# Tracked underwater inspection crawler

## Who needs it
Owners of dams, culverts and water tunnels want to inspect them without draining them or sending divers. The crawler drives along the bottom on tracks, swims over what it can't cross, and is run from a console through a tether.

## Targets
- Drives at 0.2 m/s or more, in water and in air.
- Climbs a 25° concrete ramp in air, and holds there when power is cut.
- Clears rubble 100 mm high between its tracks.
- Carries 5 kg of added sensors.
- Stands on the bottom in fresh water by its own weight; lifts off with its payload; swims ahead and sideways, and turns.
- Lit live video, from straight up through ahead to straight down. One failed camera or lamp must not end a dive.
- Depth 50 m, IP68; dry spaces proved at 7.5 bar.

## Limits
- At most 1,800 mm long, 1,100 wide and 650 high; 90 kg in air.
- Hoisted by one hook, with strength for four times its weight.
- Silt and grit; at times sea water.
- On site, with hand tools: change a track, and take the electronics out without dismantling the frame.

## Must work with
- Our tether: 12 mm, 100 m, 300 V DC, 2,700 W at most, earth core and data pair. It may pull with 1,000 N from any side. Its axis may not bend tighter than 36 mm.
- Our console, which cuts the supply on a stop, an insulation fault or a leak alarm. The crawler must detect leaks and earth the housing that holds 300 V.

## Business
- Ten a year.
- A middle-priced product: cost matters, but less than getting the machine back.
- We have a general machine, fabrication and assembly shop. Suppliers offer castings, mouldings, sheet metal, plastics work, printing, coatings, rubber and electronics.

# The design

## What the ramp, the depth and the hook ask

I size for 90 kg plus the 5 kg payload.

- **Ramp in air:** 95 × 9.81 × sin 25° = 394 N. With a tenth of the weight on the ground for belt losses, it is 478 N.
- **Depth:** 7.5 bar is 0.75 N/mm² on every dry housing.
- **Hoist:** 4 × 95 × 9.81 = 3.7 kN.
- **Tether:** 1,000 N. Where it is led back astern it presses with twice that.

## Flooded frame, high drive, toed thrusters

| Choice | Loses | Chosen |
|---|---|---|
| Dry space | One box hull: a 400 × 400 lid carries 120 kN at proof pressure | Separate tubes in an open frame: 12 kN on the largest cap |
| Frame | Welded aluminium: each litre of metal weighs 1.7 kg in water, which foam must carry | HDPE sheet, slightly lighter than water |
| Track motor | Beside a sprocket on the ground: its 90 mm tube would hang 44 mm above the ground | At the upper rear corner, axis 393 mm up |
| Level thrusters | Four straight ones give no side thrust; at 45° they give 130 N ahead | Toed 20°: 4 × 46 × cos 20° = 173 N ahead, 63 N aside |
| Camera tilt | Turning the whole pod needs a moving seal | A servo inside a clear, dry tube |

Each track is long on top and short on the ground: 882 mm between the end road wheels, with the tracks 860 mm apart. Its ends rise at about 50°. A central spine, two cheeks and cross members make the frame. Four flat diagonals under the rails take the racking of skid steering.

## Tracks that climb in air

A nine-tooth sprocket on a 50 mm pitch moves the belt 450 mm a turn. At 30 rpm that is 0.225 m/s. Its pitch radius is 71.6 mm.

| Case, each track | Needed | Available |
|---|---|---|
| 25° ramp, both tracks pulling | 17 N m | 30 N m rated |
| Same ramp, one track pulling alone | 34 N m | 60 N m peak |
| Holding on the ramp, at the motor | 0.14 N m | spring-applied brake |

A 200 W, 48 V motor with a 100:1 planetary gearbox gives this. At peak the belt pulls 60 / 0.0716 = 838 N. With 250 N left in the slack side, the shaft carries at most 1,338 N. It acts 95.5 mm from the far bearing, and the bearings are 36 mm apart, so the near 6205 carries 3.5 kN of its 7.8 kN static rating. The keys on the shaft's 20 mm seats bear 6,000 N on 2.5 × 22 mm, which is 109 MPa.

Two pressure-type lip seals, rated 10 bar, run on a hard-chromed land. The front idler slides through 48 mm. Drawn back 36 mm from its working place, it frees 36 × (1 + cos 50°) = 59 mm of belt. Skids between the road wheels carry the belt where a kerb lifts it.

## Leaving the bottom

Foam trims the crawler to an estimated 35 N in fresh water. The payload adds 49 N at most, and two vertical thrusters give 92 N. They also press it down for grip, since 35 N alone gives the belts little. Sea water adds about 20 N of lift; stainless weights bolted along the keels set the trim.

## Dry tubes at 7.5 bar

- **Electronics:** a 150 × 4 mm aluminium tube. As a long tube it buckles at 2 × 69,000 / 0.89 × (4/146)³ = 3.2 MPa, or 32 bar.
- **Pods:** 110 mm acrylic. At the seals' bore 6.7 mm of wall is left: 0.75 × 110 / (2 × 6.7) = 6.2 MPa.
- **Sealing:** two O-rings at each cap. Each tube's mouth is wider past its holes, so no ring is dragged over a hole edge.

Each pod has its own camera, servo and six lamp boards, so one can fail alone.

## Power and the tether's pull

Six thrusters at peak draw 1,613 W, the tracks 768 W and the controls 75 W. At 92% conversion that is 2,670 W from the tether. Separate converters keep control and video alive when thrusters draw hard. Two shoes lead the converters' heat into the tube wall.

The tether runs through a split mouth rounded to R30, so its axis bends on 36 mm. A cable stocking on an M10 bolt takes the pull, and the rest hangs slack to its plug. Led astern, 2,000 N bears on the mouth 74 mm from the spine. A 30 × 15 × 1.5 mm tube of 334 mm span backs it: 2,000 × 74 × 260/334 = 115 N m, on 938 mm³, is 123 MPa.

Eleven leads end in keyed wet plugs on the electronics housing. The earth core goes to both caps, the tray and the tube. Leak probes sit at both ends of this housing and of each drive; each pod and each lamp driver's bottle has one at its low side. A pod's probe and its bottle's share one core and return by the supply's ground. With two cores for the lamps, two for 5 V, two for video and one for the servo, that fills the pod's eight pins. From the bottle to the housing it makes seven cores, where a six-pin plug would leave none for the probes, so these plugs have eight pins too.

## Ten a year, without tooling

| Pieces | Material | Process, and what it asks |
|---|---|---|
| Frame plates, 10 to 15 mm | HDPE | Routed; cross dowels take edge screws, so no thread is cut in the HDPE |
| Track plates, fork plates, diagonals, 3 mm | Aluminium 5052-H32 | Laser cut, anodised; flat parts only |
| Drive and electronics housings | Aluminium 6061-T6 | Turned or bored from drawn tube, hard anodised; seal seats bored well out of the raw wall |
| Pod tubes | Acrylic | Cast tube, bored at the seals |
| Wheels, idlers, drums; sprockets | Acetal | Turned; routed |
| Axles, hubs, shafts | Stainless 316 | Turned; shafts ground |
| Ducts, propellers, brackets | PETG | Printed |
| Fairlead, camera cradles, motor cones | ASA | Printed |
| Floats, fenders | Closed-cell PVC foam | Routed |

Belts, gearmotors, thruster motors, bearings, seals, connectors, converters and cameras are bought.

## Building it, and getting back in

The cross members slide through the spine; keels, shelves and cheeks close the frame. Pods, drives and track units are built aside and bolted on. The electronics ride on a tray fixed to the front cap. Unplugged and freed from its four saddles, the housing moves aside out of the spine's window, then slides out astern between the tracks.

## Check against the brief

| Target | Verdict |
|---|---|
| Speed | Met by the gearing: 0.225 m/s; grip under water to be tested |
| Ramp, and holding on it | Torque met; grip and brake to be tested |
| Rubble 100 mm | Met: 126 mm under the lowest bolt heads |
| 5 kg payload | Met: bolted to the middle rail; even 49 N midway between spine and keel puts only 49 × 206 / 4 / 802 = 3 MPa in it, against a yield of 23 |
| Stand, lift off, swim | To be tested; lift margin is only 8 N. Upward, the vertical thrusters draw through their ducts' plain ends: that thrust has to be measured before release, and the ducts turned over if it falls short |
| Video, up to down | Met: ±90°, two separate pods |
| 50 m, IP68, 7.5 bar | To be tested |
| Size | Met: 1,630 × 990 × 558 mm, over screw heads and lifting eye |
| 90 kg | To be weighed; estimate 73 to 83 kg |
| Hoist at four times weight | To be tested, with the electronics housing in and out: about 21 MPa estimated in the cross plates, against a yield of 23 or more, and 170 MPa in the lifting plates, against 205. If the cross plates carry it all, 932 N × 334 mm on 10,368 mm³ is 30 MPa: the float beams' share must be worked out first, or the cross plates made deeper |
| Silt and sea water | To be tested; anodising, 316 and anodes |
| Track change on site | To be tested |
| Electronics out | Met for the way out, with the frame left whole: the 150 mm housing has 172 mm between the spine and a rear thruster, and is let down a little to pass under the motor tubes; reaching the lower saddle bolts by hand to be tested |
| 300 V, 2,700 W | Not shown: 2,670 W if the converters reach 92%, with little to spare, but too much below 91%. Their data must prove it at full load, or the thruster controllers' current limit must come down |
| Tether pull 1,000 N | To be tested; led astern, it puts 123 MPa in the stay |
| Tether bend 36 mm | Met at the mouth; missed where it folds down over the spine's far edge, which is R5, over the edges round the pods, which are R3, or over a track's outer edge, which is square. These places need guards rounded to R30, as at the mouth; how those round the pods stay out of the cameras' view, and those at the tracks clear of the belts, has to be worked out |
| Leak detection, earthing | Met: probes in the electronics housing, the drives, the pods and the lamp drivers' bottles, so that none of these can flood unseen |
| Middle price | Not costed; parts and hours have to be priced before release |
| Getting it back, dead | Met in open water: 84 N with payload, against the tether's 1,000 N; how to free it where it jams has to be worked out |

One hazard needs more than a warning label: the electronics housing and its saddles brace the spine's large window, and someone may hoist the crawler with them out. With half of the 3.7 kN at each cross plate, 634 mm from the hook, the 144 × 12 mm web above the empty window would alone bear 28 MPa, past its yield of 23. So the two lifting plates, of 3 mm stainless steel, run on past the window and are bolted to the spine beyond it. Half of the load on end bolts 472 mm from the hook puts 170 MPa in them, against a yield of 205, as long as the web keeps the moment of the 162 mm beyond: 1,864 N × 162 mm = 302 N m, or 7 MPa in the full web and about 12 MPa at the float beam's slot. What the top window beyond that slot adds is still to be calculated. The plates are stiffer and may draw some of it, which the hoist test has to show. They add 22 N in water, which 2.6 litres of the floats' foam carry. Until the hoist is tested with the window empty, the crawler is hoisted only with the housing and saddles fitted.

I haven't yet drawn the tether guards into the model that follows, and they hold up its release.

design.py (build123d, millimetres) builds the pieces and their assembly, and ends with product, the parts list, where each made piece names the folder of its shop programs. Its other words: bodies: what moves as one, the first standing still; joins: how the copies of a body hold; joints: a tree, each at 0 in the pose drawn; couples: gears, screws, belts and cables; rolls: how it runs on the floor; cables: drawn only; order: each copy with the way it comes from, and how far; show: about six seconds of the product at work; along: threaded on before the wire is fixed; carries: the load of its use; yearly: how many are made in a year; spec: the ratings, loads, sizes and flows of such a product; drives: what moves each axis; tools: tool points with their payload. Part 1 of 5:

FILE: design.py
"""Tethered inspection crawler: two rubber tracks, six thrusters, two lamp and camera pods."""
import math
from collections import defaultdict, namedtuple

from build123d import *


# ---------------------------------------------------------------- holes and threads
PITCH = {2: 0.4, 3: 0.5, 4: 0.7, 5: 0.8, 6: 1, 8: 1.25, 10: 1.5, 12: 1.75, 16: 2, 20: 1.5}
CORE = {2: 1.6, 3: 2.5, 4: 3.3, 5: 4.2, 6: 5, 8: 6.8, 10: 8.5, 12: 10.2, 16: 14, 20: 18.5}
CLEAR = {2: 2.4, 3: 3.4, 4: 4.5, 5: 5.5, 6: 6.6, 8: 9, 10: 11}
POINT = 0.3  # height of a 118 degree drill point, in diameters
RUN_OUT = 3  # pitches drilled below a blind thread
Bore = namedtuple("Bore", "at along d depth tapped through sink", defaults=(False, False, 0))
DOWEL_D, DOWEL_HOLE, DOWEL_L, DOWEL_REACH, DOWEL_PAST = 10, 10.2, {5: 10, 6: 12}, 24, 16  # cross dowels take the screws in a sheet's edge
Dowel = namedtuple("Dowel", "edge along m reach through", defaults=(DOWEL_REACH, 0))
EAST, WEST, BACK, FRONT, UP, DOWN = (1, 0, 0), (-1, 0, 0), (0, 1, 0), (0, -1, 0), (0, 0, 1), (0, 0, -1)
SIDES = (-1, 1)


def polar(r, angle):
    return r * math.cos(math.radians(angle)), r * math.sin(math.radians(angle))


def ring_of(diameter, count, start=0):
    return [polar(diameter / 2, start + 360 * k / count) for k in range(count)]


def radial(diameter, z, count, start, *hole):
    """Holes that point at the axis, evenly spaced round it."""
    return [Bore((x, y, z), (-2 * x / diameter, -2 * y / diameter, 0), *hole) for x, y in ring_of(diameter, count, start)]


# ---------------------------------------------------------------- tracks; side views are (y, z)
TRACK_X = 430
BELT_W, BELT_T, BELT_PITCH, BELT_LINKS = 90, 10, 50, 70
CLEAT_H, CLEAT_ROOT, CLEAT_TIP = 12, 20, 10
STUDS, STUD_STEP, STUD_H, STUD_ROOT, STUD_TIP = 5, 19, 4, 8, 5  # they are the top of each cleat
LUG_H, LUG_ROOT, LUG_TIP, LUG_W, LUG_GAP = 26, 22, 9, 8, 16
BELT_HOLE_L, BELT_HOLE_W = 24, 13
WHEEL_D, WHEEL_STEP = 100, 294
WHEEL_Z = CLEAT_H + BELT_T + WHEEL_D / 2
WHEEL_YS = [k * WHEEL_STEP for k in (-1.5, -0.5, 0.5, 1.5)]
CORNER_Y, CORNER_Z = 692, 393  # idler ahead, sprocket astern
SPROCKET_TEETH, SPROCKET_T, TOOTH_H, TOOTH_ROOT, TOOTH_TIP, TOOTH_FILLET = 9, 10, 12, 19, 9, 3.5
PITCH_R = SPROCKET_TEETH * BELT_PITCH / (2 * math.pi)
IDLER_D = round(2 * PITCH_R - BELT_T, 1)
SLOPE = math.atan2(CORNER_Z - WHEEL_Z, CORNER_Y - WHEEL_YS[-1]) - math.asin(
    (IDLER_D - WHEEL_D) / 2 / math.hypot(CORNER_Z - WHEEL_Z, CORNER_Y - WHEEL_YS[-1]))


def on_slope(along, out, end=1):
    """A place beside the sloping run, measured from the end road wheel."""
    return end * (WHEEL_YS[-1] + along * math.cos(SLOPE) + out * math.sin(SLOPE)), WHEEL_Z + along * math.sin(SLOPE) - out * math.cos(SLOPE)


PLATE_T, PLATE_GAP, PLATE_CORNER = 3, 66, 8
EDGE_BREAK = 0.3  # track plates and braces have their cut edges broken on both faces
PLATE_IN, PLATE_OUT = PLATE_GAP / 2, PLATE_GAP / 2 + PLATE_T
PLATE_BOTTOM, PLATE_TOP, PLATE_NOSE, PLATE_STEP, PLATE_BOSS_R = 55, 438, -596, 314, 58
PLATE_WINDOW = [(-425, 170), (425, 170), (490, 327), (-490, 327)]
PLATE_TOP_WINDOW = ((180, 290), (350, 414))  # behind the fender
BEAM_SEAM_Z, SEAM_W, SEAM_DEPTH = 362, 1.5, 0.3  # where the struts meet the beams; the plate is cut in one
PLATE_SEAMS = [[(y, BEAM_SEAM_Z) for y in (PLATE_NOSE, -340)]] + [[(end * y, PLATE_WINDOW[0][1] + SEAM_W) for y in (410, 590)] for end in SIDES]
FORK_PLAY = 0.6  # it slides between the track plates even if its sheet is 8% thick
FORK_GAP, FORK_H, FORK_TAIL = PLATE_GAP - 2 * PLATE_T - FORK_PLAY, 70, -492
FORK_OUT = FORK_GAP / 2 + PLATE_T
SLIDER_YS, JACK_Y = (-574, -505), -430
TENSION_TRAVEL = (-12, 36)  # ahead to tighten; fully back, it leaves 59 of slack to take the belt off
BLOCK_T, BLOCK_H, BLOCK_SCREWS = 20, 50, 34
CLAMP_BAR = (22, 70, 10)
MOUNTS = [(end * y, z) for end in SIDES for y, z in ((570, 305), (525, 345), (510, 218))]
SPAN_YS = [k * WHEEL_STEP for k in (-1, 0, 1)]  # midway between the road wheels
LOW_SPACERS = [(y, 135) for y in (-250, -70, 70, 250)] + [(y, 100) for y in SPAN_YS]
SKID_L, SKID_T, SKID_Z, SKID_RAMP = 180, 8, (PLATE_BOTTOM - 3, 100), (20, 8)  # on the skids the belt's lugs stay 14 under the spacers
SKID_NOTCH, SKID_SCREWS = (92, 74), [(-60, 90), (60, 90)]
TOP_SPACERS = [(y, 400) for y in (-310, -160, 160, 310)]
SPACER_AF, SPACER_PILOT, PILOT_L, PILOT_PLAY = {6: 14, 8: 16}, {6: 9, 8: 12}, 2.5, 0.2  # by thread
STANDOFF_D, STANDOFF_PILOT, STANDOFF_NIP = 25, 14, 0.2  # the bolt nips the cheek by so much, then bears on the pilot
STRIP_L, STRIP_W, STRIP_T, STRIP_ALONG, STRIP_OUT, STRIP_SCREWS = 195, 24, 10, 217, 35, 140
FENDER_T, FENDER_L, FENDER_Z, FENDER_RAKE = 24, 710, (340, 425), 22
FENDER_GROOVE_Z, FENDER_GROOVE = 365, (600, 6, 3)
FENDER_SLEEVE = (6.4, 12, FENDER_T)  # the screws bear on sleeves, not on the foam
AXLE_D, AXLE_PILOT, AXLE_PLAY = 16, 12, 0.15
BUSH_OD, BUSH_L, BUSH_FLANGE, BUSH_T, BUSH_PRESS = 18, 12, 24, 1, 0.08  # the side plates keep the flanges in
WHEEL_GROOVE, WHEEL_WAIST, WHEEL_FLOAT = 36, 32, 0.5

# ---------------------------------------------------------------- frame
CHEEK_X, CHEEK_T, SPINE_T, CROSS_T, DECK_T = 340, 15, 12, 12, 10
SLOT_PLAY, SHEET_PLAY, RELIEF_D, FRAME_CORNER = 0.3, 0.8, 7, 10  # play on cut sizes, and on the thickness of a sheet
KEEL_Z, FRAME_TOP, FOOT_Y = 130, 470, 490
POD_Y, POD_Z, EAR_R, EAR_X = -772, 462, 78, 162
CHEEK_KNEE, CHEEK_SHOULDER_Y, CHEEK_BOSS_R = (-624, 349), -500, 66
CHEEK_WINDOW = [(25, 194), (413, 194), (465, 340), (25, 340)]
CHEEK_TOP_WINDOWS = [(y, (362, 448)) for y in ((-445, -205), (-155, -35), (35, 155), (205, 445))] + [((500, 605), (382, 448))]
MOUNT_SLOT, FENDER_HOLE = 19, 13  # room for plastics to grow against aluminium
EAR_BACK = [(-703, 535), (-686, 495), (-686, 458)]
EAR_TONGUE = (396, 458)
CROSS_Y, CROSS_Z, CROSS_PIN_Z = 634, (392, 464), 411
CROSS_SCREW_ZS = (412, 444)
CROSS_CABLE_SLOT = (-48, 424, 64, 32)  # the plugs pass through it
BEAM_YS, BEAM_Z = (-470, -180, 180, 470), (368, 400)
RAIL_Y, RAIL_W, RAIL_Z, RAIL_SCREWS = 380, 40, 152, 20
RAIL_YS, RAIL_SLOT_H, PAYLOAD_XS = (-RAIL_Y, 0, RAIL_Y), 30, (75, 120)  # the middle rail takes the payload
BRACE_W, BRACE_T, BRACE_ROOT, BRACE_X = 20, 3, (30, 10.5), 160  # diagonals take the shear of skid steering
WEIGHT, WEIGHT_Z, WEIGHT_STEP, WEIGHT_YS = (80, 30, 10), 148, 50, (-75, 75)  # moved along the keels to trim
KEEL_X, KEEL_L, RIB_X, RIB_Y = 211, 810, 285, (320, 512)
SHELF_X, SHELF_Y, SHELF_Z = 135, (312, 520), 176
SHELF_WINDOW = ((147, 199), (326, 506))
SHELF_CHEEK_YS, SHELF_RIB_YS, SHELF_KEEL_YS = (335, 498), (345, 480), (324, 350)
SPINE_TOP, SPINE_END, SPINE_KNEE, SPINE_CORNER = 492, 682, (400, 422), 6
FIN = [(-460, SPINE_TOP), (-540, 532), (-722, 532)]
FIN_BLEND, EAR_BLEND, BLEND_LEAD = 5, 3, (6, 14)  # rounded edges; radius and length of their run-out
BLEND_SHY = 0.02  # the rounding cutter stays off both faces, so that it leaves no step
FIN_HOLES = [(-683, 514), (-637, 514)]
SPINE_WINDOW, SPINE_REAR_WINDOW = ((-320, 355), 124), [(385, 196), (470, 196), (578, 348), (385, 348)]
SPINE_TOP_WINDOWS = [((-445, -310), (385, 460)), ((500, 605), (390, 460))]  # the web over the housing is whole: it shares the hoist's load with the lifting plates
SPINE_CABLE_HOLE = (-585, 440, 36)  # the plugs pass through it
FLOAT_X, FLOAT_Y, FLOAT_BOLT_XS = (30, 338), (125, 500), (90, 280)
FLOATS = {-1: ("Front float", 20, 1), 1: ("Float", 20, 4)}  # thickness and layers: it lies level, and weighs 35 N in fresh water
LIFT_BOLTS, LIFT_EYE, LIFT_T = [(-45, 452), (0, 440), (45, 452)], (0, 524), 3
LIFT_BOLTS += [(end * y, z) for end in SIDES for y, z in ((230, 430), (460, 414), (484, 414))]  # the plates bridge the spine's window when it is empty
P_CLIP_REACH, P_CLIP_WALL, P_CLIP_W = 10, 1.2, 10
SPINE_CLIPS, KEEL_CLIP = [(500, 368), (600, 368)], (125, 169)
NOSE_CLIP, BEAM_CLIP, FLANK_CLIP = (-646, 372), (112, 384), (-400, 345)  # they hold the altimeter's lead short of the propellers
TETHER_D, TETHER_Z, TETHER_LOOP = 12, 478, (-278, -395)  # the corners of its slack loop
FAIRLEAD_Y, FAIRLEAD_THROAT, FAIRLEAD_TAIL, FAIRLEAD_FOOT = -566, 14, 8, 455
FAIRLEAD_R = 30  # of all that the tether bears on: its axis bends on three diameters
FAIRLEAD_BOLT_ZS, FAIRLEAD_SEAT, FAIRLEAD_SINK = (463, 510), 20, 13
FAIRLEAD_HEEL = (24, 60)  # it bears on the stay, under the lower bolt's counterbore
SILL_Y, BOLSTER_CORNER = -628, 6  # the sill starts to fall here, over the cross plate
TETHER_OFF = FAIRLEAD_R + FAIRLEAD_THROAT / 2  # its axis lies so far off the spine's left face
STAY_W, STAY_H, STAY_WALL, STAY_FOOT = 30, 15, 1.5, 450  # a tube from spine to left cheek backs the fairlead when the tether leads astern
STAY_TENON_W, STAY_TENON_L, STAY_PLAY = 12, 11, 0.6  # a tenon at each end lies in a slot
STAY_X, STAY_BACK = (-CHEEK_X, -SPINE_T / 2), FAIRLEAD_Y + FAIRLEAD_TAIL + STAY_W
GRIP_D, GRIP_Y, GRIP_ROPE, GRIP_EYE, THIMBLE, THIMBLE_OFF = 14.6, (-548, -363), 5, (-262, 470), (10.5, 26, 10), 7.5
FLOAT_NOTCH = (75, (280, 370))  # the tether's plug passes between it and the spine

# ---------------------------------------------------------------- seals of the dry housings
CORD, GROOVE_DEPTH, GROOVE_W = 3.53, 2.8, 4.8
SMALL_CORD, SMALL_DEPTH, SMALL_W = 2.5, 2, 3.4
SPIGOT_L, SPIGOT_PLAY, SPIGOT_SCREW, SPIGOT_GROOVES = 28, 0.15, 5, (12.5, 20)
Mouth = namedtuple("Mouth", "wider length")  # a tube's mouth clears the O-rings until they are past its holes
MOUTH, RAMP, PRY_SLOT = Mouth(2, 9.2), 20, (14, 3, 6)  # pry slot: length, width, depth
GLAND_THREAD, LONG_GLAND, GLAND_L, LEAD_D, THIN_LEAD_D = 9, 20, 24, 6, 4
MAIN_THREAD, PORT_THREAD, SOCKET_L, CONTACTS, PLUG_L = 20, 12, 18, 9, {20: 72, 12: 56}  # wet connectors

# ---------------------------------------------------------------- track drive; z runs inboard from the track plate
NOSE_PILOT, NOSE_FLANGE, NOSE_FLANGE_T, NOSE_PCD, NOSE_WAIST = 70, 104, 10, 90, 62
NOSE_LAND, NOSE_COLLAR = (42, 57), (98, 106)  # the land lies in the cheek
NOSE_RIMS, NOSE_BREAK = (*NOSE_LAND, NOSE_COLLAR[0]), 0.5  # the edges beside the waists are chamfered
CAN_D, CAN_WALL, CAN_BORE, CAN_L, CAN_CAP_T, CAN_PORT_R, CAN_NOTCH = 90, 4, 83.6, 233, 6, 24, 11
NOSE_END = NOSE_COLLAR[1] + SPIGOT_L
SEAL, SEAL_SEAT, LAND_END = (24, 40, 7), 15, 17  # lip seals to DIN 3760, on a land that the bearing clears
BEARING, BEARING_ZS = (25, 52, 15), (19, 55)  # 6205
CLIP_Z, CLIP_GROOVE, CLIP_SLOT, CLIP_T = BEARING_ZS[1] + BEARING[2], 55, 2.15, 2  # DIN 472
CHAMBER_D, CHAMBER_Z, COLLAR_D, COUPLING_D = 54, 75, 31, 35
SEAT_D, SEAT_Z, STUB_Z = 20, (-51, -4), (73, 105)
KEY = (6, 28, 3.5, 2.8)  # DIN 6885: width, length, depth in shaft and hub
HUB_D, HUB_FLANGE, HUB_FLANGE_T, HUB_PCD, HUB_END, HUB_PIN, HUB_PIN_PRESS = 34, 68, 8, 52, -52, (8, 18), 0.02
SPROCKET_Z = -PLATE_IN - SPROCKET_T / 2
DRUM_RIM, DRUM_HOLE, DRUM_PCD = (18, 28), 22, 96  # the rims carry the belt beside its lugs
GEAR_D, GEAR_FLANGE, GEAR_FLANGE_T, GEAR_PCD, GEAR_RATIO = 60, 79, 6, 70, 100
DRAIN_W, DRAIN_STEPS = 6, ((30, 6), (46, 1.5))  # reach and depth: what passes the lip seals runs under the gearbox's flange to a probe
CAN_PROBE_R = 35
GEAR_END, MOTOR_END, BRAKE_END, ENCODER_END, MOTOR_SOCKET = 202, 277, 300, 312, (-27, 306)

# ---------------------------------------------------------------- thrusters; z runs from the motor to the propeller
THRUSTER_AT, TOE, LIFTER_Z = (257, 440), 20, 420
DUCT_D, DUCT_BORE, DUCT_L, DUCT_FOOT, DUCT_FOOT_W, DUCT_SCREWS = 148, 135, 56, 80, 36, (20, 36)
DUCT_HUB_D, DUCT_HUB_T, DUCT_ARM_T, MOTOR_PCD, CONE_PCD, CONE_L = 46, 8, 4, 19, 33, 34
BELL_D, BELL_Z, STATOR_D, STATOR_Z, PROP_SHAFT = 42, (13, 37), 35, (15, 32), 6
PROP_D, PROP_PITCH, PROP_BLADES, PROP_HUB_D, PROP_HUB_L = 131, 85, 4, 22, 16
PIN_D, PIN_L, PIN_PLAY = 2, 16, 0.3
BLADE = [(7, 13, 4), (20, 20, 3.4), (35, 38, 3), (49, 55, 2.6), (58, 55, 2.4), (66, 30, 2.2)]  # radius, chord, thickness
FOOT_HOLES = [(i * DUCT_SCREWS[0] / 2, k * DUCT_SCREWS[1] / 2) for i in SIDES for k in SIDES]

# ---------------------------------------------------------------- pods; z runs outboard from the inner ear
POD_D, POD_WALL, POD_BORE, POD_MOUTH = 110, 8, 96.6, Mouth(1.4, 6.7)
POD_COLLAR_D, POD_COLLAR_Z = 116, (100, 120)
LOCK_CORD, LOCK_GROOVE, LOCK_SLOT, LOCK_TAIL, LOCK_TURN = 2.5, (2.5, 2.65, 1.3), 3, 32, 60  # groove: start, width, depth
POD_SPAN = CHEEK_X - EAR_X
POD_FLANGE, POD_FLANGE_T, POD_PCD, POD_RIM, POD_RIM_T, POD_BOSS = 132, 7, 122, 118, 4, 106
POD_SPIGOT, POD_GROOVES, POD_RECESS, POD_LID_RECESS, POD_FLOOR = 20, (9.4, 14.4), 72, 85, 10
CORE_AF, CORE_BORE, CORE_Z, CORE_PCD, CORE_WIRE_Z = 75, 66, (CHEEK_T + POD_SPIGOT, 99), 77, 44
CORE_FOOT, CORE_FLOOR, CORE_MOUTH, CORE_PLAY, CORE_SCREWS = POD_FLOOR - POD_FLANGE_T, 4, 30, 0.1, ring_of(48, 3)
DIFFUSER_D, DIFFUSER_BORE, BAFFLE_D, BAFFLE_T = 91, 87.2, 91.5, 8
JUNCTION_AF, JUNCTION_POST, JUNCTION_LAMP_R = 52, (40, 8), 20.5
JUNCTION_PLUGS = {"socket": (0, 5), "servo": (6.5, -4), "camera": (-6.5, -4)}
BOOT_START, BOOT_R, BOOT_BEND, BOOT_L, BOOT_D, BOOT_DROOP = 44, 40, 50, 50, (15, 10), {-1: 25, 1: 45}
LAMP_BOARD, LAMP_PADS, BOARD_T, WIRE_BUSH, WIRE_HOLE = (30, 60), 4.2, 1.6, (6.4, 7.9, 4.5), 8
SERVO_Z = CORE_Z[1] + BAFFLE_T
SERVO_CASE, SERVO_AXIS, SERVO_EARS, SERVO_UP, SERVO_DOWN = (40.4, 20), 10.1, 54.5, 10, 26.7
SERVO_MID = SERVO_AXIS - SERVO_CASE[0] / 2
SERVO_HOLES = [(SERVO_MID + i * 24.75, k * 5) for i in SIDES for k in SIDES]
BAFFLE_WIRE, BAFFLE_WIRE_D = (-16, 22), 10
POD_LEAK_R, LEAK_WIRE, LEAK_WIRE_D = 41, (11, 16), 4  # the leak probe lies low on the baffle, beside the camera's view
HORN_TOP, HORN_SCREWS = 17, 15
CRADLE_T, CRADLE_BACK, CAMERA_W, CAMERA_DEEP, CAMERA_Z, CAMERA_SCREWS = 3, -13, 26, 24, 20, 18

# ---------------------------------------------------------------- upright bottles; z runs up from the seam
BOTTLE_AT, BOTTLE_LEAN = (98, -513, 262), 17
BOTTLE_D, BOTTLE_L, BOTTLE_BORE, BOTTLE_TOP_T, BOTTLE_CAP_L = 45, 118, 38, 10, 52
BOTTLE_SPIGOT, BOTTLE_GROOVES, BOTTLE_MOUTH = 24, (11.6, 17), Mouth(1.4, 9.2)
BAND_D, BAND_H, BAND_ZS, BAND_SCREW = 54, 14, (32, 104), 33
BRACKET_T, BRACKET_BOLTS = 10, [(24, 60), (24, 90)]
PROBE_AT, PROBE_D, PROBE_Z, PROBE_SCREW = (31, -27), 34, (-44, 122), 58
PROBE_HEADS = [(-70, 14), (-48, -2)]  # angle and height of two screws in its case
DRIVER_BOARD, DRIVER_AT, DRIVER_SCREW_ZS, DRIVER_PLUG, CARRIER_T = (30, 66), (-8, 67), (55, 79), 23, 4
CARRIER_SCREWS = [(-10, 4), (10, 4)]
BOTTLE_LEAK_Y = -6.8  # toward the low side of the leaning bottle, under the driver board

# ---------------------------------------------------------------- electronics housing; the tray's top face is at its axis
HULL_Y, HULL_Z, HULL_D, HULL_WALL, HULL_BORE, HULL_L = 35, 272, 150, 4, 143.6, 430
HULL_CAP_T, HULL_FLOOR, HULL_RECESS = 6, 15, 130
MAIN_PORT, TOP_PORTS, LOW_PORTS = (0, 38), [(-34, 38), (34, 38)], [(x, -28) for x in (-42, -14, 14, 42)]
SADDLE_Y, SADDLE_T, SADDLE_R, SADDLE_BOLT, SADDLE_LUG, SADDLE_PINCH = 110, 15, 90, 96, (26, 108), 0.3
TRAY_T, TRAY_W, TRAY_END, TRAY_TONGUE, TRAY_LIP = 3, 140, 198, (90, -148), 23
HULL_INSIDE = HULL_L / 2 + HULL_CAP_T - HULL_FLOOR
TRAY_START = HULL_Y - HULL_INSIDE
TRAY_SCREWS = [(-22, 14), (22, 14)]
TRAY_SLOTS = [(0, -56, 84, 14), (0, 52, 100, 12)]
SHOE_R, SHOE_W, SHOE_H, SHOE_L, SHOE_Y = 69.2, 15, 22, 216, 52  # they lead the tray's heat into the wall
PAD_T = 2.5  # squeezed by 0.7, which takes up the scatter of the drawn tube
SHOE_SCREWS = [(62, k * 103) for k in (-1, 0, 1)]
EARTH_AT, TRAY_EARTH, TAG_T, TAG_L, TAG_BARREL = (52, 12), (0, -153), 0.75, 11, 3.3
HULL_R = HULL_D / 2 - HULL_WALL
BOW_PLAY, BOW_INNER_R, BOW_T, BOW_SCREW_X, BOW_DRAIN = 0.25, 60, 10, 65, 4  # bows bear in the bore and keep the pads squeezed
BOWS = {1: ("Upper bow", 0, (-68, 192)), -1: ("Lower bow", TRAY_T, (175,))}  # how far their feet lie from the axis, and their places
EARTH_LUG, EARTH_LUG_Y, EARTH_LUG_R = (10, 12, 10), 210, 64  # the tube's own earth point, on its dry side
ANODE, ANODE_AT = (5.5, 30, 12), (-54, 4)
LEAK_AT, LEAK_PROBE = (0, -60), (16, 8, 4)
REAR_LEAK_Y, REAR_LEAK_Z = BOWS[-1][2][0] + BOW_T / 2, -65  # on the lower bow, so that it comes out with the rack
Module = namedtuple("Module", "size holes places socket", defaults=(None,))  # a negative side hangs it under the tray
BRICK, BRICK_HOLES = (61, 87.6, 12.7), [(i * 25.4, k * 38.75) for i in SIDES for k in SIDES]  # three-quarter brick
THRUSTER_CONVERTER = Module(BRICK, BRICK_HOLES, [(-34, -2, 1), (34, -2, 1)])
TRACK_CONVERTER = Module((BRICK[1], BRICK[0], BRICK[2]), [hole[::-1] for hole in BRICK_HOLES], [(-20, 92.5, 1)])
LOGIC_CONVERTER = Module((37, 58, 12.7), [(-13, -23.6), (13, 23.6)], [(46, 92.5, 1)])
CHOPPER = Module((60, 36, 16), [(-24, 0), (24, 0)], [(0, 92, -1)])
TRACK_DRIVE = Module((50, 56, 30), [(-19, -22), (19, 22)], [(-31, 158, 1), (31, 158, 1)], (24, 9, 18))  # socket: width, height, middle
MODEM = Module((40, 52, 48), [(-14, -20), (14, 20)], [(0, -106, 1)])
FUSE_BLOCK = Module((96, 44, 22), [(-40, 0), (40, 0)], [(0, 10, -1)])
ESC = Module((24, 42, 10), [], [(x, 165, -1) for x in (-39, -13, 13, 39)] + [(-36, -100, 1), (36, -100, 1)], (16, 8, 5))
MODULE_SOCKET_L, LOOP_YS = 8, (204, 233)  # the rear cap's leads lie in loops, so that it draws back 100 to unplug them
CONTROL_BOARD, CONTROL_Y, CONTROL_POST = (112, 76), -102, 8
CONTROL_HOLES = [(i * 52, k * 33) for i in (-1, 0, 1) for k in SIDES]
CONTROL_PLUGS = {"right pod": (-35, -31), "altimeter": (-13, -31), "depth": (13, -31), "left pod": (35, -31),
                 "thrusters": (-34, 31), "tracks": (-13, 31), "modem": (18, 31), "supply": (40, 31),
                 "front leak": (28, -18), "rear leak": (39, -8), "right leak": (-42, 21), "left leak": (-31, 21)}


# ================================================================ features that many pieces share
def axis_at(at, along, x_dir=None):
    return Plane(origin=at, z_dir=along, x_dir=x_dir).location


def post(d, z0, z1, mode=Mode.ADD):
    with Locations((0, 0, (z0 + z1) / 2)):
        Cylinder(d / 2, abs(z1 - z0), mode=mode)


def block(x, y, z, mode=Mode.ADD):
    with Locations((sum(x) / 2, sum(y) / 2, sum(z) / 2)):
        Box(abs(x[1] - x[0]), abs(y[1] - y[0]), abs(z[1] - z[0]), mode=mode)


def hexagon(across_flats, z):
    with BuildSketch(Plane.XY.offset(z)) as sketch:
        RegularPolygon(across_flats / 2, 6, major_radius=False)
    return sketch.sketch


def broken(stations):
    """(diameter, z, chamfer) stations of a turned wall as (radius, z) points, with the chamfers cut."""
    corners = [Vector(s[0] / 2, s[1]) for s in stations]
    points = []
    for k, (corner, station) in enumerate(zip(corners, stations)):
        if len(station) < 3:
            points.append(corner)
        else:
            points += [corner + (other - corner).normalized() * station[2] for other in (corners[k - 1], corners[(k + 1) % len(corners)])]
    return [(round(p.X, 4), round(p.Y, 4)) for p in points]


def half_section(stations):
    with BuildSketch(Plane.XZ) as sketch:
        with BuildLine():
            Polyline(*broken(stations), close=True)
        make_face()
    return sketch.sketch


def cut_grooves(grooves):
    """Each is (root diameter, z, width)."""
    for root, z, width in grooves:
        revolve(half_section([(root, z), (root + 120, z), (root + 120, z + width), (root, z + width)]), Axis.Z, mode=Mode.SUBTRACT)


def drill(bores):
    """Plain and tapped holes; a blind one ends in the drill's point."""
    tools = []
    for b in bores:
        core = CORE[b.d] if b.tapped else b.d
        floor = b.depth + (RUN_OUT * PITCH[b.d] if b.tapped else 0)
        wall = [(b.sink, -1), (b.sink, 0), (b.d, (b.sink - b.d) / 2)] if b.sink else [(b.d, -1)]
        if b.through:
            wall += [(b.d, b.depth + 1), (0, b.depth + 1)]
        else:
            wall += [(b.d, b.depth), (core, b.depth)] * b.tapped + [(core, floor), (0, floor + POINT * core)]
        tools.append(axis_at(b.at, b.along) * Solid.revolve(half_section([(0, -1), *wall]).face(), 360, Axis.Z))
    add(tools, mode=Mode.SUBTRACT)


def through(points, d, t, tapped=False, sink=0):
    """Holes down through a plate that lies from z = 0 to t."""
    return [Bore((x, y, t), DOWN, d, t, tapped, True, sink) for x, y in points]


def dowel_seat(dowel):
    return Vector(dowel.edge) + Vector(dowel.along) * dowel.reach


def dowel_holes(dowels, t):
    """The hole across a sheet that each cross dowel lies in, and its screw's hole from the edge."""
    return through([tuple(dowel_seat(d))[:2] for d in dowels], DOWEL_HOLE, t) + [
        Bore(d.edge, d.along, CLEAR[d.m], d.through or d.reach + DOWEL_PAST, through=bool(d.through)) for d in dowels]


def tangent(point, centre, r, side):
    reach = Vector(*point) - Vector(*centre)
    angle = math.degrees(math.atan2(reach.Y, reach.X) + side * math.acos(r / reach.length))
    x, y = polar(r, angle)
    return centre[0] + x, centre[1] + y


def rounded(corners, r):
    with BuildSketch() as sketch:
        with BuildLine():
            Polyline(*corners, close=True)
        make_face()
        if r:
            fillet(sketch.vertices(), r)
    return sketch.sketch


def run_out(start, end, side):
    """Where a rounded edge from start leaves the outline, short of end, and a point out in the air."""
    way = (Vector(*end) - Vector(*start)).normalized()
    corner = Vector(*end) - way * BLEND_LEAD[1] / 2
    return [corner, corner + Vector(UP).cross(way) * side * BLEND_LEAD[1]]


def round_over(rim, r, t, faces=SIDES):
    """Rounds a plate's edges along rim, which runs clockwise, on its upper (1) and lower (-1) face."""
    for face in faces:
        path = Pos(0, 0, t * (face > 0)) * rim
        with BuildSketch(Plane(path @ 0, x_dir=(path % 0).cross(Vector(UP)), z_dir=-face * (path % 0))) as corner:
            with Locations((r - BLEND_SHY, BLEND_SHY - r)):
                Rectangle(r + 1, r + 1, align=(Align.MAX, Align.MIN))
                Circle(r, mode=Mode.SUBTRACT)
        sweep(corner.sketch, path, mode=Mode.SUBTRACT)


def box_corners(x, y):
    return [(x[0], y[0]), (x[1], y[0]), (x[1], y[1]), (x[0], y[1])]


def about(middle, size):
    return middle - size / 2, middle + size / 2


def seal_grooves(bore, starts, depth=GROOVE_DEPTH, width=GROOVE_W):
    return [(round(bore - 2 * depth, 2), z, width) for z in starts]


def mouth_wall(bore, mouth):
    """Stations from a tube's end: the wide mouth, and the ramp that squeezes the O-rings."""
    wide, ramp = bore + mouth.wider, round(mouth.wider / 2 / math.tan(math.radians(RAMP)), 1)
    return [(wide, 0, 0.3), (wide, mouth.length), (bore, mouth.length + ramp)]


def spigot_wall(bore, mouth, z, length):
    """Stations from a cap's flange: a step that fills the mouth, then the land of the O-rings."""
    wide, land, step = bore + mouth.wider - SPIGOT_PLAY, bore - SPIGOT_PLAY, z + mouth.length - 0.2
    return [(wide, z), (wide, step, 0.3), (land, step), (land, z + length, 1)]


def cut_pry_slots(d):
    """Two in the flange below z = 0, where a screwdriver bears on the tube's end."""
    length, width, depth = PRY_SLOT
    for side in SIDES:
        with BuildSketch(Plane.YZ.offset(side * (d / 2 - depth))) as slot:
            with Locations((0, -width / 2)):
                SlotOverall(length, width)
        extrude(slot.sketch, side * depth, mode=Mode.SUBTRACT)


# ================================================================ frame
def ear_rim(below, above):
    """Round an ear, between the corners that its two straight edges run to."""
    centre = POD_Y, POD_Z
    chin, brow = tangent(below, centre, EAR_R, -1), tangent(above, centre, EAR_R, 1)
    with BuildLine(mode=Mode.PRIVATE) as rim:
        FilletPolyline(*run_out(chin, below, -1)[::-1], chin, radius=BLEND_LEAD[0])
        ThreePointArc(chin, (POD_Y - EAR_R, POD_Z), brow)
        FilletPolyline(brow, *run_out(brow, above, 1), radius=BLEND_LEAD[0])
    return rim.wire()


def fin_rim():
    with BuildLine(mode=Mode.PRIVATE) as rim:
        FilletPolyline(*run_out(FIN[2], (-SPINE_END, SPINE_KNEE[1]), -1)[::-1], FIN[2], (FIN[0][0], FIN[1][1]), radius=SPINE_CORNER)
    return rim.wire()


CHEEK_RIM, FIN_RIM = ear_rim(CHEEK_KNEE, (CHEEK_SHOULDER_Y, FRAME_TOP)), fin_rim()
INNER_EAR_RIM = ear_rim((EAR_BACK[0][0], EAR_TONGUE[0]), EAR_BACK[0])
STAY_SLOT = box_corners((STAY_BACK - STAY_TENON_W - STAY_PLAY, STAY_BACK), (STAY_FOOT, STAY_FOOT + STAY_H + STAY_PLAY))


def cheek_outline():
    ear, boss = (POD_Y, POD_Z), (CORNER_Y, CORNER_Z)
    under, heel = (CORNER_Y, CORNER_Z - CHEEK_BOSS_R), (610, CORNER_Z - CHEEK_BOSS_R)
    shoulder, haunch = (CHEEK_SHOULDER_Y, FRAME_TOP), (CROSS_Y + 20, FRAME_TOP)
    chin, brow, rump = tangent(CHEEK_KNEE, ear, EAR_R, -1), tangent(shoulder, ear, EAR_R, 1), tangent(haunch, boss, CHEEK_BOSS_R, -1)
    with BuildSketch() as sketch:
        with BuildLine():
            FilletPolyline(chin, CHEEK_KNEE, (-FOOT_Y, KEEL_Z), (FOOT_Y, KEEL_Z), heel, under, radius=FRAME_CORNER)
            ThreePointArc(under, (CORNER_Y + CHEEK_BOSS_R, CORNER_Z), rump)
            FilletPolyline(rump, haunch, shoulder, brow, radius=4 * FRAME_CORNER)
            ThreePointArc(brow, (POD_Y - EAR_R, POD_Z), chin)
        make_face()
        for window in [[(end * y, z) for y, z in CHEEK_WINDOW] for end in SIDES] + [box_corners(*w) for w in CHEEK_TOP_WINDOWS]:
            add(rounded(window, 2 * FRAME_CORNER), mode=Mode.SUBTRACT)
        add(rounded(STAY_SLOT, 0), mode=Mode.SUBTRACT)
        with Locations(*MOUNTS[:3]):
            SlotOverall(MOUNT_SLOT, STANDOFF_PILOT + PILOT_PLAY, mode=Mode.SUBTRACT)
        with Locations(*MOUNTS[3:]):
            Circle((STANDOFF_PILOT + PILOT_PLAY) / 2, mode=Mode.SUBTRACT)
        with Locations(ear):
            Circle(POD_BOSS / 2 + SLOT_PLAY / 2, mode=Mode.SUBTRACT)
        with Locations(boss):
            Circle(CAN_D / 2 + SLOT_PLAY, mode=Mode.SUBTRACT)
            with PolarLocations(CAN_D / 2, 4, 45):  # the motor tube's screws pass here
                Circle(CAN_NOTCH / 2, mode=Mode.SUBTRACT)
    return sketch.sketch


CHEEK_M6 = [(end * CROSS_Y, z) for end in SIDES for z in CROSS_SCREW_ZS] + [(y, sum(BEAM_Z) / 2) for y in BEAM_YS]
CHEEK_M5 = [(end * y, SHELF_Z + DECK_T / 2) for end in SIDES for y in SHELF_CHEEK_YS]
CHEEK_LIFTER = [(y, LIFTER_Z + z) for y, z in FOOT_HOLES]
CHEEK_HOLES = [h for points, m in ((CHEEK_M6, 6), (CHEEK_M5, 5), (CHEEK_LIFTER, 4)) for h in through(points, CLEAR[m], CHEEK_T)]
CHEEK_HOLES += through(STAY_SLOT, RELIEF_D, CHEEK_T)


def make_cheek():
    with BuildPart() as cheek:
        extrude(cheek_outline(), CHEEK_T, dir=UP)
        round_over(CHEEK_RIM, EAR_BLEND, CHEEK_T)
        drill(CHEEK_HOLES)
    return cheek.part


def on_bottle(y, z):
    """A place in the leaning frame of the bottles, in side view."""
    c, s = polar(1, BOTTLE_LEAN)
    return BOTTLE_AT[1] + y * c - z * s, BOTTLE_AT[2] + y * s + z * c


SPINE_SLOTS = (
    [box_corners(about(y, CROSS_T + SHEET_PLAY), (z[0] - SLOT_PLAY, z[1])) for ys, z in (((-CROSS_Y, CROSS_Y), CROSS_Z), (BEAM_YS, BEAM_Z)) for y in ys]
    + [box_corners(about(y, RAIL_W + SLOT_PLAY), (RAIL_Z - CROSS_T / 2, RAIL_Z - CROSS_T / 2 + RAIL_SLOT_H)) for y in RAIL_YS] + [STAY_SLOT])
HULL_SEAT = box_corners(about(HULL_Y, HULL_L + 2 * HULL_CAP_T + 2 * SLOT_PLAY), about(HULL_Z, HULL_D + 2))  # its ends bear on the caps' rims
SADDLE_BOLTS = [(HULL_Y + end * SADDLE_Y, HULL_Z + k * SADDLE_BOLT) for end in SIDES for k in SIDES]
FAIRLEAD_HOLES = [(FAIRLEAD_Y, z) for z in FAIRLEAD_BOLT_ZS]
SPINE_HOLES = [hole for points, d in (
    ([c for slot in [*SPINE_SLOTS, HULL_SEAT] for c in slot], RELIEF_D), ([GRIP_EYE], CLEAR[10]), (LIFT_BOLTS, CLEAR[8]),
    (SADDLE_BOLTS + FAIRLEAD_HOLES, CLEAR[6]), ([on_bottle(*p) for p in BRACKET_BOLTS], CLEAR[5]),
    (FIN_HOLES + SPINE_CLIPS + [NOSE_CLIP, FLANK_CLIP], CLEAR[4]))
               for hole in through(points, d, SPINE_T)]
SPINE_DOWELS = [Dowel((end * SPINE_END, CROSS_PIN_Z, SPINE_T / 2), (-end, 0, 0), 6, through=SPINE_END - CROSS_Y - CROSS_T / 2)
                for end in SIDES]  # their screws pin the cross plates in their slots
SPINE_EDGE_HOLES = dowel_holes(SPINE_DOWELS, SPINE_T) + [
    Bore((y, KEEL_Z, SPINE_T / 2), BACK, CLEAR[5], RAIL_Z - CROSS_T / 2 - KEEL_Z, through=True) for y in RAIL_YS]


def spine_outline():
    with BuildSketch() as sketch:
        add(rounded([(-FOOT_Y, KEEL_Z), (FOOT_Y, KEEL_Z), (SPINE_END, SPINE_KNEE[0]), (SPINE_END, SPINE_TOP), *FIN,
                     (-SPINE_END, SPINE_KNEE[1]), (-SPINE_END, SPINE_KNEE[0])], SPINE_CORNER))
        for window in (box_corners(SPINE_WINDOW[0], about(HULL_Z, SPINE_WINDOW[1])), SPINE_REAR_WINDOW, *[box_corners(*w) for w in SPINE_TOP_WINDOWS]):
            add(rounded(window, 2 * FRAME_CORNER), mode=Mode.SUBTRACT)
        with Locations(SPINE_CABLE_HOLE[:2]):
            Circle(SPINE_CABLE_HOLE[2] / 2, mode=Mode.SUBTRACT)
        for slot in [*SPINE_SLOTS, HULL_SEAT]:
            add(rounded(slot, 0), mode=Mode.SUBTRACT)
    return sketch.sketch


def make_spine():
    with BuildPart() as spine:
        extrude(spine_outline(), SPINE_T, dir=UP)
        round_over(FIN_RIM, FIN_BLEND, SPINE_T, [1])
        drill(SPINE_HOLES + SPINE_EDGE_HOLES)
    return spine.part


CROSS_EAR_HOLES = [(side * (EAR_X + CHEEK_T / 2), z) for side in SIDES for z in CROSS_SCREW_ZS]
CROSS_HOLES = through([(0, CROSS_PIN_Z)] + CROSS_EAR_HOLES, CLEAR[6], CROSS_T)
CROSS_DOWELS = [Dowel((side * CHEEK_X, z, CROSS_T / 2), (-side, 0, 0), 6) for side in SIDES for z in CROSS_SCREW_ZS]
CROSS_EDGE_HOLES = dowel_holes(CROSS_DOWELS, CROSS_T)


def cross_plate_outline():
    with BuildSketch() as sketch:
        add(rounded(box_corners((-CHEEK_X, CHEEK_X), CROSS_Z), 0))
        with Locations(CROSS_CABLE_SLOT[:2]):
            SlotOverall(*CROSS_CABLE_SLOT[2:], mode=Mode.SUBTRACT)
    return sketch.sketch


def make_cross_plate():
    with BuildPart() as plate:
        extrude(cross_plate_outline(), CROSS_T, dir=UP)
        drill(CROSS_HOLES + CROSS_EDGE_HOLES)
    return plate.part


BEAM_H = BEAM_Z[1] - BEAM_Z[0]
BEAM_DOWELS = [Dowel((side * CHEEK_X, sum(BEAM_Z) / 2, CROSS_T / 2), (-side, 0, 0), 6) for side in SIDES] + [
    Dowel((side * x, BEAM_Z[1], CROSS_T / 2), FRONT, 5, BEAM_H / 2, BEAM_H) for side in SIDES for x in FLOAT_BOLT_XS]
BEAM_HOLES = dowel_holes(BEAM_DOWELS, CROSS_T) + through([BEAM_CLIP], CLEAR[4], CROSS_T)


def float_beam_outline():
    return rounded(box_corners((-CHEEK_X, CHEEK_X), BEAM_Z), 0)


def make_float_beam():
    with BuildPart() as beam:
        extrude(float_beam_outline(), CROSS_T, dir=UP)
        drill(BEAM_HOLES)
    return beam.part


RAIL_HALF = KEEL_X - DECK_T / 2
RAIL_DOWELS = [Dowel((side * RAIL_HALF, k * RAIL_SCREWS / 2, CROSS_T / 2), (-side, 0, 0), 6) for side in SIDES for k in SIDES]
RAIL_BOLTS = [(BRACE_ROOT[0], k * BRACE_ROOT[1]) for k in SIDES] + [(x, 0) for x in (*PAYLOAD_XS, BRACE_X)]
RAIL_HOLES = (dowel_holes(RAIL_DOWELS, CROSS_T) + through([(0, 0)], CLEAR[5], CROSS_T)
              + through([(side * x, y) for side in SIDES for x, y in RAIL_BOLTS], CLEAR[6], CROSS_T))


def cross_rail_outline():
    return rounded(box_corners((-RAIL_HALF, RAIL_HALF), about(0, RAIL_W)), 0)


def make_cross_rail():
    with BuildPart() as rail:
        extrude(cross_rail_outline(), CROSS_T, dir=UP)
        drill(RAIL_HOLES)
    return rail.part


BRACE_RUN = Vector(BRACE_X, RAIL_Y) - Vector(*BRACE_ROOT)


def make_brace():
    with BuildPart() as brace:
        with BuildSketch():
            with Locations((BRACE_RUN.length / 2, 0)):
                SlotCenterToCenter(BRACE_RUN.length, BRACE_W)
            with Locations((0, 0), (BRACE_RUN.length, 0)):
                Circle(CLEAR[6] / 2, mode=Mode.SUBTRACT)
        extrude(amount=BRACE_T)
    return brace.part


WEIGHT_HOLES = through([(k * WEIGHT_STEP / 2, 0) for k in SIDES], CLEAR[6], WEIGHT[2])


def make_trim_weight():
    with BuildPart() as weight:
        Box(*WEIGHT, align=(Align.CENTER, Align.CENTER, Align.MIN))
        drill(WEIGHT_HOLES)
    return weight.part


KEEL_SCREWS = [(y + k * RAIL_SCREWS / 2, RAIL_Z) for y in RAIL_YS for k in SIDES]
KEEL_WEIGHT_HOLES = [(end * k * WEIGHT_STEP, WEIGHT_Z) for end in SIDES for k in range(1, 6)]
KEEL_HOLES = through(KEEL_SCREWS + KEEL_WEIGHT_HOLES, CLEAR[6], DECK_T) + through([KEEL_CLIP], CLEAR[4], DECK_T)
KEEL_DOWELS = [Dowel((end * y, SHELF_Z, DECK_T / 2), FRONT, 5) for end in SIDES for y in SHELF_KEEL_YS]
RIB_DOWELS = [Dowel((y, SHELF_Z, DECK_T / 2), FRONT, 5) for y in SHELF_RIB_YS]
KEEL_EDGE_HOLES, RIB_EDGE_HOLES = dowel_holes(KEEL_DOWELS, DECK_T), dowel_holes(RIB_DOWELS, DECK_T)


def keel_outline():
    return rounded(box_corners(about(0, KEEL_L), (KEEL_Z, SHELF_Z)), 3)


def make_keel():
    with BuildPart() as keel:
        extrude(keel_outline(), DECK_T, dir=UP)
        drill(KEEL_HOLES + KEEL_EDGE_HOLES)
    return keel.part


def rib_outline():
    return rounded([(RIB_Y[0], KEEL_Z), (FOOT_Y, KEEL_Z), (RIB_Y[1], SHELF_Z), (RIB_Y[0], SHELF_Z)], 2)


def make_rib():
    with BuildPart() as rib:
        extrude(rib_outline(), DECK_T, dir=UP)
        drill(RIB_EDGE_HOLES)
    return rib.part


SHELF_FOOT = [(THRUSTER_AT[0] + a * math.cos(math.radians(TOE)) - b * math.sin(math.radians(TOE)),
               THRUSTER_AT[1] + a * math.sin(math.radians(TOE)) + b * math.cos(math.radians(TOE))) for a, b in FOOT_HOLES]
SHELF_SCREWS = [(RIB_X, y) for y in SHELF_RIB_YS] + [(KEEL_X, y) for y in SHELF_KEEL_YS]
SHELF_HOLES = through(SHELF_FOOT, CLEAR[4], DECK_T) + through(SHELF_SCREWS, CLEAR[5], DECK_T)
SHELF_DOWELS = [Dowel((CHEEK_X, y, DECK_T / 2), WEST, 5) for y in SHELF_CHEEK_YS]
SHELF_EDGE_HOLES = dowel_holes(SHELF_DOWELS, DECK_T)


def shelf_outline():
    with BuildSketch() as sketch:
        add(rounded(box_corners((SHELF_X, CHEEK_X), SHELF_Y), 3))
        add(rounded(box_corners(*SHELF_WINDOW), FRAME_CORNER), mode=Mode.SUBTRACT)
    return sketch.sketch


def make_shelf():
    with BuildPart() as shelf:
        extrude(shelf_outline(), DECK_T, dir=UP)
        drill(SHELF_HOLES + SHELF_EDGE_HOLES)
    return shelf.part


EAR_ROOT = -CROSS_Y - CROSS_T / 2
POD_SCREWS = ring_of(POD_PCD, 6, 30)
EAR_HOLES = through([(POD_Y + y, POD_Z + z) for y, z in POD_SCREWS], CLEAR[4], CHEEK_T)
EAR_DOWELS = [Dowel((EAR_ROOT, z, CHEEK_T / 2), WEST, 6) for z in CROSS_SCREW_ZS]
EAR_EDGE_HOLES = dowel_holes(EAR_DOWELS, CHEEK_T)


def inner_ear_outline():
    centre, throat = (POD_Y, POD_Z), (EAR_BACK[0][0], EAR_TONGUE[0])
    brow, chin = tangent(EAR_BACK[0], centre, EAR_R, 1), tangent(throat, centre, EAR_R, -1)
    with BuildSketch() as sketch:
        with BuildLine():
            FilletPolyline(chin, throat, (EAR_ROOT, EAR_TONGUE[0]), (EAR_ROOT, EAR_TONGUE[1]), *EAR_BACK[::-1], brow, radius=4)
            ThreePointArc(brow, (POD_Y - EAR_R, POD_Z), chin)
        make_face()
        with Locations(centre):
            Circle(POD_D / 2 + SLOT_PLAY / 2, mode=Mode.SUBTRACT)
    return sketch.sketch


def make_inner_ear():
    with BuildPart() as ear:
        extrude(inner_ear_outline(), CHEEK_T, dir=UP)
        round_over(INNER_EAR_RIM, EAR_BLEND, CHEEK_T)
        drill(EAR_HOLES + EAR_EDGE_HOLES)
    return ear.part


FLOAT_BOLTS = [(x, y) for x in FLOAT_BOLT_XS for y in BEAM_YS[2:]]


def float_outline(end):
    floor, (near, far) = FLOAT_NOTCH
    notch = [(FLOAT_X[0], far), (floor, far), (floor, near), (FLOAT_X[0], near)]
    return rounded(box_corners(FLOAT_X, FLOAT_Y) + notch * (end < 0), 20)


def float_holes(end):
    return through(FLOAT_BOLTS, CLEAR[6], FLOATS[end][1])


def float_slab(end):
    with BuildPart() as foam:
        extrude(float_outline(end), FLOATS[end][1], dir=UP)
        drill(float_holes(end))
    return foam.part


def make_float():
    return float_slab(1)


def make_front_float():
    return float_slab(-1)

SADDLE_HOLES = [Bore((SADDLE_LUG[0], k * SADDLE_BOLT, SADDLE_T / 2), WEST, CLEAR[6], SADDLE_LUG[0] - SPINE_T / 2, through=True) for k in SIDES]


def saddle_outline():
    with BuildSketch() as sketch:
        Circle(SADDLE_R)
        Rectangle(2 * SADDLE_LUG[0], 2 * SADDLE_LUG[1])
        fillet([v for v in sketch.vertices() if v.X > 0 and abs(v.X - SADDLE_LUG[0]) < 0.01], 3.5)
        Circle(HULL_D / 2, mode=Mode.SUBTRACT)
        with Locations((SPINE_T / 2 + SADDLE_PINCH, 0)):
            Rectangle(2 * SADDLE_R, 3 * SADDLE_R, align=(Align.MIN, Align.CENTER), mode=Mode.INTERSECT)
    return sketch.sketch


def make_saddle():
    with BuildPart() as saddle:
        extrude(saddle_outline(), SADDLE_T, dir=UP)
        drill(SADDLE_HOLES)
    return saddle.part


def make_lifting_plate():
    with BuildPart() as plate:
        with BuildSketch():
            add(rounded([(-496, 404), (496, 404), (496, 424), (64, 476), (0, 563), (-64, 476), (-496, 424)], 8))
            with Locations(LIFT_EYE):
                Circle(12, mode=Mode.SUBTRACT)
            with Locations(*LIFT_BOLTS):
                Circle(CLEAR[8] / 2, mode=Mode.SUBTRACT)
        extrude(amount=LIFT_T)
    return plate.part


def make_tether_grip():
    """A wire stocking that closes on the tether as it is pulled; its rope ends in a thimble on the spine's bolt."""
    eye = Vector(*GRIP_EYE, TETHER_OFF - THIMBLE_OFF)
    neck, splice = Vector(GRIP_Y[1] - GRIP_ROPE, TETHER_Z, (TETHER_D + GRIP_ROPE) / 2 + 0.5), eye - Vector(THIMBLE[0], 0)
    with BuildPart() as grip:
        with Locations(axis_at((0, TETHER_Z, 0), EAST)):
            post(GRIP_D, *GRIP_Y)
            post(GRIP_D + 0.2, GRIP_Y[0], GRIP_Y[0] + 12)
        with Locations(axis_at(neck, splice - neck)):
            post(GRIP_ROPE, -12, (splice - neck).length)
        with Locations(axis_at((0, TETHER_Z, 0), EAST)):
            post(TETHER_D, *GRIP_Y, Mode.SUBTRACT)
        with Locations(eye):
            post(THIMBLE[1], *about(0, THIMBLE[2]))
            post(THIMBLE[0], *about(0, THIMBLE[2]), Mode.SUBTRACT)
    return grip.part


# Fairlead and bolster are drawn in side view, with the spine's left face at z = 0; they meet on the tether's axis.
BELL_R, SILL_TOP = TETHER_OFF + FAIRLEAD_R, TETHER_Z - FAIRLEAD_THROAT / 2
SILL_FOOT, FAIRLEAD_BACK = SILL_TOP - FAIRLEAD_R, FAIRLEAD_Y + FAIRLEAD_TAIL
SILL_SLOT = about(-CROSS_Y, CROSS_T + SHEET_PLAY)


def bell_mouth():
    """A mouth that rolls back through 180 degrees, for leads up, aside and astern, and a sill that leads the tether down over the cross plate."""
    with BuildSketch(Plane((FAIRLEAD_Y, TETHER_Z + TETHER_OFF, -TETHER_OFF))) as lip:
        with BuildLine():
            FilletPolyline((0, -FAIRLEAD_R), (FAIRLEAD_TAIL, -FAIRLEAD_R), (FAIRLEAD_TAIL, 0), radius=3)
            Polyline((FAIRLEAD_TAIL, 0), (FAIRLEAD_TAIL, FAIRLEAD_R), (0, FAIRLEAD_R))
            ThreePointArc((0, FAIRLEAD_R), (-FAIRLEAD_R, 0), (0, -FAIRLEAD_R))
        make_face()
    revolve(lip.sketch, Axis((0, TETHER_Z, -TETHER_OFF), EAST))
    with BuildSketch() as sill:
        with BuildLine():
            Polyline((SILL_Y - FAIRLEAD_R, SILL_FOOT), (FAIRLEAD_Y, SILL_FOOT), (FAIRLEAD_Y, SILL_TOP - 1), (SILL_Y, SILL_TOP))
            RadiusArc((SILL_Y, SILL_TOP), (SILL_Y - FAIRLEAD_R, SILL_FOOT), -FAIRLEAD_R)
        make_face()
    extrude(sill.sketch, TETHER_OFF + BELL_R - 5, dir=DOWN)


def fairlead_half(z):
    """Keeps what lies within z, and cuts its seat on the cross plate and its bolt holes."""
    block((POD_Y, FAIRLEAD_BACK), (SILL_FOOT, TETHER_Z + 2 * BELL_R), z, Mode.INTERSECT)
    block(SILL_SLOT, CROSS_Z, z, Mode.SUBTRACT)
    block((SILL_SLOT[0], FAIRLEAD_BACK), (SILL_FOOT, FAIRLEAD_FOOT), z, Mode.SUBTRACT)
    drill([Bore((*at, z[0]), UP, CLEAR[6], z[1] - z[0], through=True) for at in FAIRLEAD_HOLES])


def make_fairlead():
    """The outer half, which comes off to free the tether."""
    with BuildPart() as fairlead:
        bell_mouth()
        fairlead_half((-TETHER_OFF - 2 * BELL_R, -TETHER_OFF))
        block((FAIRLEAD_BACK - FAIRLEAD_HEEL[0], FAIRLEAD_BACK), (STAY_FOOT, FAIRLEAD_FOOT), (-TETHER_OFF - FAIRLEAD_HEEL[1], -TETHER_OFF))
        with Locations(*FAIRLEAD_HOLES):
            post(FAIRLEAD_SINK, -TETHER_OFF - BELL_R, -TETHER_OFF - FAIRLEAD_SEAT, Mode.SUBTRACT)
    return fairlead.part


def make_bolster():
    """The inner half runs on along the fin, and curves into its nose and its top edge for leads across the spine."""
    tip, knee = Vector(*FIN[2]), Vector(-SPINE_END, SPINE_KNEE[1])
    chin = tip + (knee - tip) * (tip.Y - SILL_FOOT) / (tip.Y - knee.Y)
    corners = [chin, (FAIRLEAD_Y, SILL_FOOT), (FAIRLEAD_Y, tip.Y), tip]
    with BuildPart() as bolster:
        extrude(rounded(corners, BOLSTER_CORNER), FAIRLEAD_R, dir=DOWN)
        for edge in ((knee, tip), (tip, FIN[1])):
            round_over(Pos(0, 0, -FAIRLEAD_R) * Wire([Edge.make_line(*edge)]), FAIRLEAD_R, 0, [-1])
        bell_mouth()
        fairlead_half((-TETHER_OFF, 0))
        drill([Bore((*at, 0), DOWN, 3.3, 15) for at in FIN_HOLES])
    return bolster.part


STAY_SPAN = STAY_X[1] - STAY_X[0]
STAY_L, STAY_SHOULDER = STAY_SPAN + 2 * STAY_TENON_L, (STAY_SPAN - SLOT_PLAY) / 2


def make_fairlead_stay():
    with BuildPart() as stay:
        with BuildSketch(Plane.YZ):
            Rectangle(STAY_W, STAY_H)
            Rectangle(STAY_W - 2 * STAY_WALL, STAY_H - 2 * STAY_WALL, mode=Mode.SUBTRACT)
        extrude(amount=STAY_L / 2, both=True)
        for end in SIDES:
            block((end * STAY_SHOULDER, end * STAY_L / 2), (-STAY_W / 2, STAY_W / 2 - STAY_TENON_W), about(0, STAY_H), Mode.SUBTRACT)
    return stay.part


# ================================================================ track unit
def belt_stations():
    """Place and inward normal along the belt's pitch line, every half pitch, from the top of the sprocket."""
    low = (WHEEL_D + BELT_T) / 2
    slope = math.degrees(SLOPE)
    turns = [((-CORNER_Y, CORNER_Z), PITCH_R, 90, 270 - slope), ((WHEEL_YS[0], WHEEL_Z), low, 270 - slope, 270),
             ((WHEEL_YS[-1], WHEEL_Z), low, 270, 270 + slope), ((CORNER_Y, CORNER_Z), PITCH_R, 270 + slope, 450)]
    edges, here = [], Vector(CORNER_Y, CORNER_Z + PITCH_R)
    for centre, r, start, end in turns:
        a, b, c = (Vector(*centre) + Vector(*polar(r, angle)) for angle in (start, (start + end) / 2, end))
        edges += [Edge.make_line(here, a), Edge.make_three_point_arc(a, b, c)]
        here = c
    line = Wire(edges)
    return line, [axis_at(line @ (k / (2 * BELT_LINKS)), UP, line % (k / (2 * BELT_LINKS))) for k in range(2 * BELT_LINKS)]


def make_rubber_track():
    line, stations = belt_stations()
    skin = BELT_T / 2
    crown = -skin - CLEAT_H + STUD_H
    with BuildSketch() as tread:
        add(Face(line.offset_2d(skin)))
        with Locations(*stations[1::2]):
            Polygon((-CLEAT_TIP / 2, crown), (CLEAT_TIP / 2, crown), (CLEAT_ROOT / 2, -skin + 2), (-CLEAT_ROOT / 2, -skin + 2), align=None)
        add(Face(line.offset_2d(-skin)), mode=Mode.SUBTRACT)
    with BuildSketch() as lugs:
        with Locations(*stations[1::2]):
            Polygon((-LUG_ROOT / 2, skin - 2), (LUG_ROOT / 2, skin - 2), (LUG_TIP / 2, skin + LUG_H), (-LUG_TIP / 2, skin + LUG_H), align=None)
    with BuildSketch() as holes:
        with Locations(*stations[::2]):
            Rectangle(BELT_HOLE_L, BELT_T + 5)
    with BuildPart() as track:
        extrude(tread.sketch, BELT_W / 2, both=True)
        for z in (LUG_GAP / 2, -LUG_GAP / 2 - LUG_W):
            extrude(Pos(0, 0, z) * lugs.sketch, LUG_W, dir=UP)
        extrude(holes.sketch, BELT_HOLE_W / 2, both=True, mode=Mode.SUBTRACT)
        with Locations(*[cleat * axis_at((0, crown, (k - STUDS // 2) * STUD_STEP), FRONT) for cleat in stations[1::2] for k in range(STUDS)]):
            Cone(STUD_ROOT / 2, STUD_TIP / 2, STUD_H, align=(Align.CENTER, Align.CENTER, Align.MIN))
    return track.part


AXLES = [(y, WHEEL_Z) for y in WHEEL_YS]
SLIDER_SCREWS = [(y, CORNER_Z + k * BLOCK_SCREWS / 2) for y in SLIDER_YS for k in SIDES]
JACK_SCREWS = [(JACK_Y, CORNER_Z + k * BLOCK_SCREWS / 2) for k in SIDES]
NOSE_SCREWS = ring_of(NOSE_PCD, 6)
PLATE_SKID_SCREWS = [(span + y, z) for span in SPAN_YS for y, z in SKID_SCREWS]
STRIP_HOLES = [(k * STRIP_SCREWS / 2, 0) for k in (-1, 0, 1)]


def strip_screws(end):
    return [on_slope(STRIP_ALONG + along, STRIP_OUT, end) for along, _ in STRIP_HOLES]
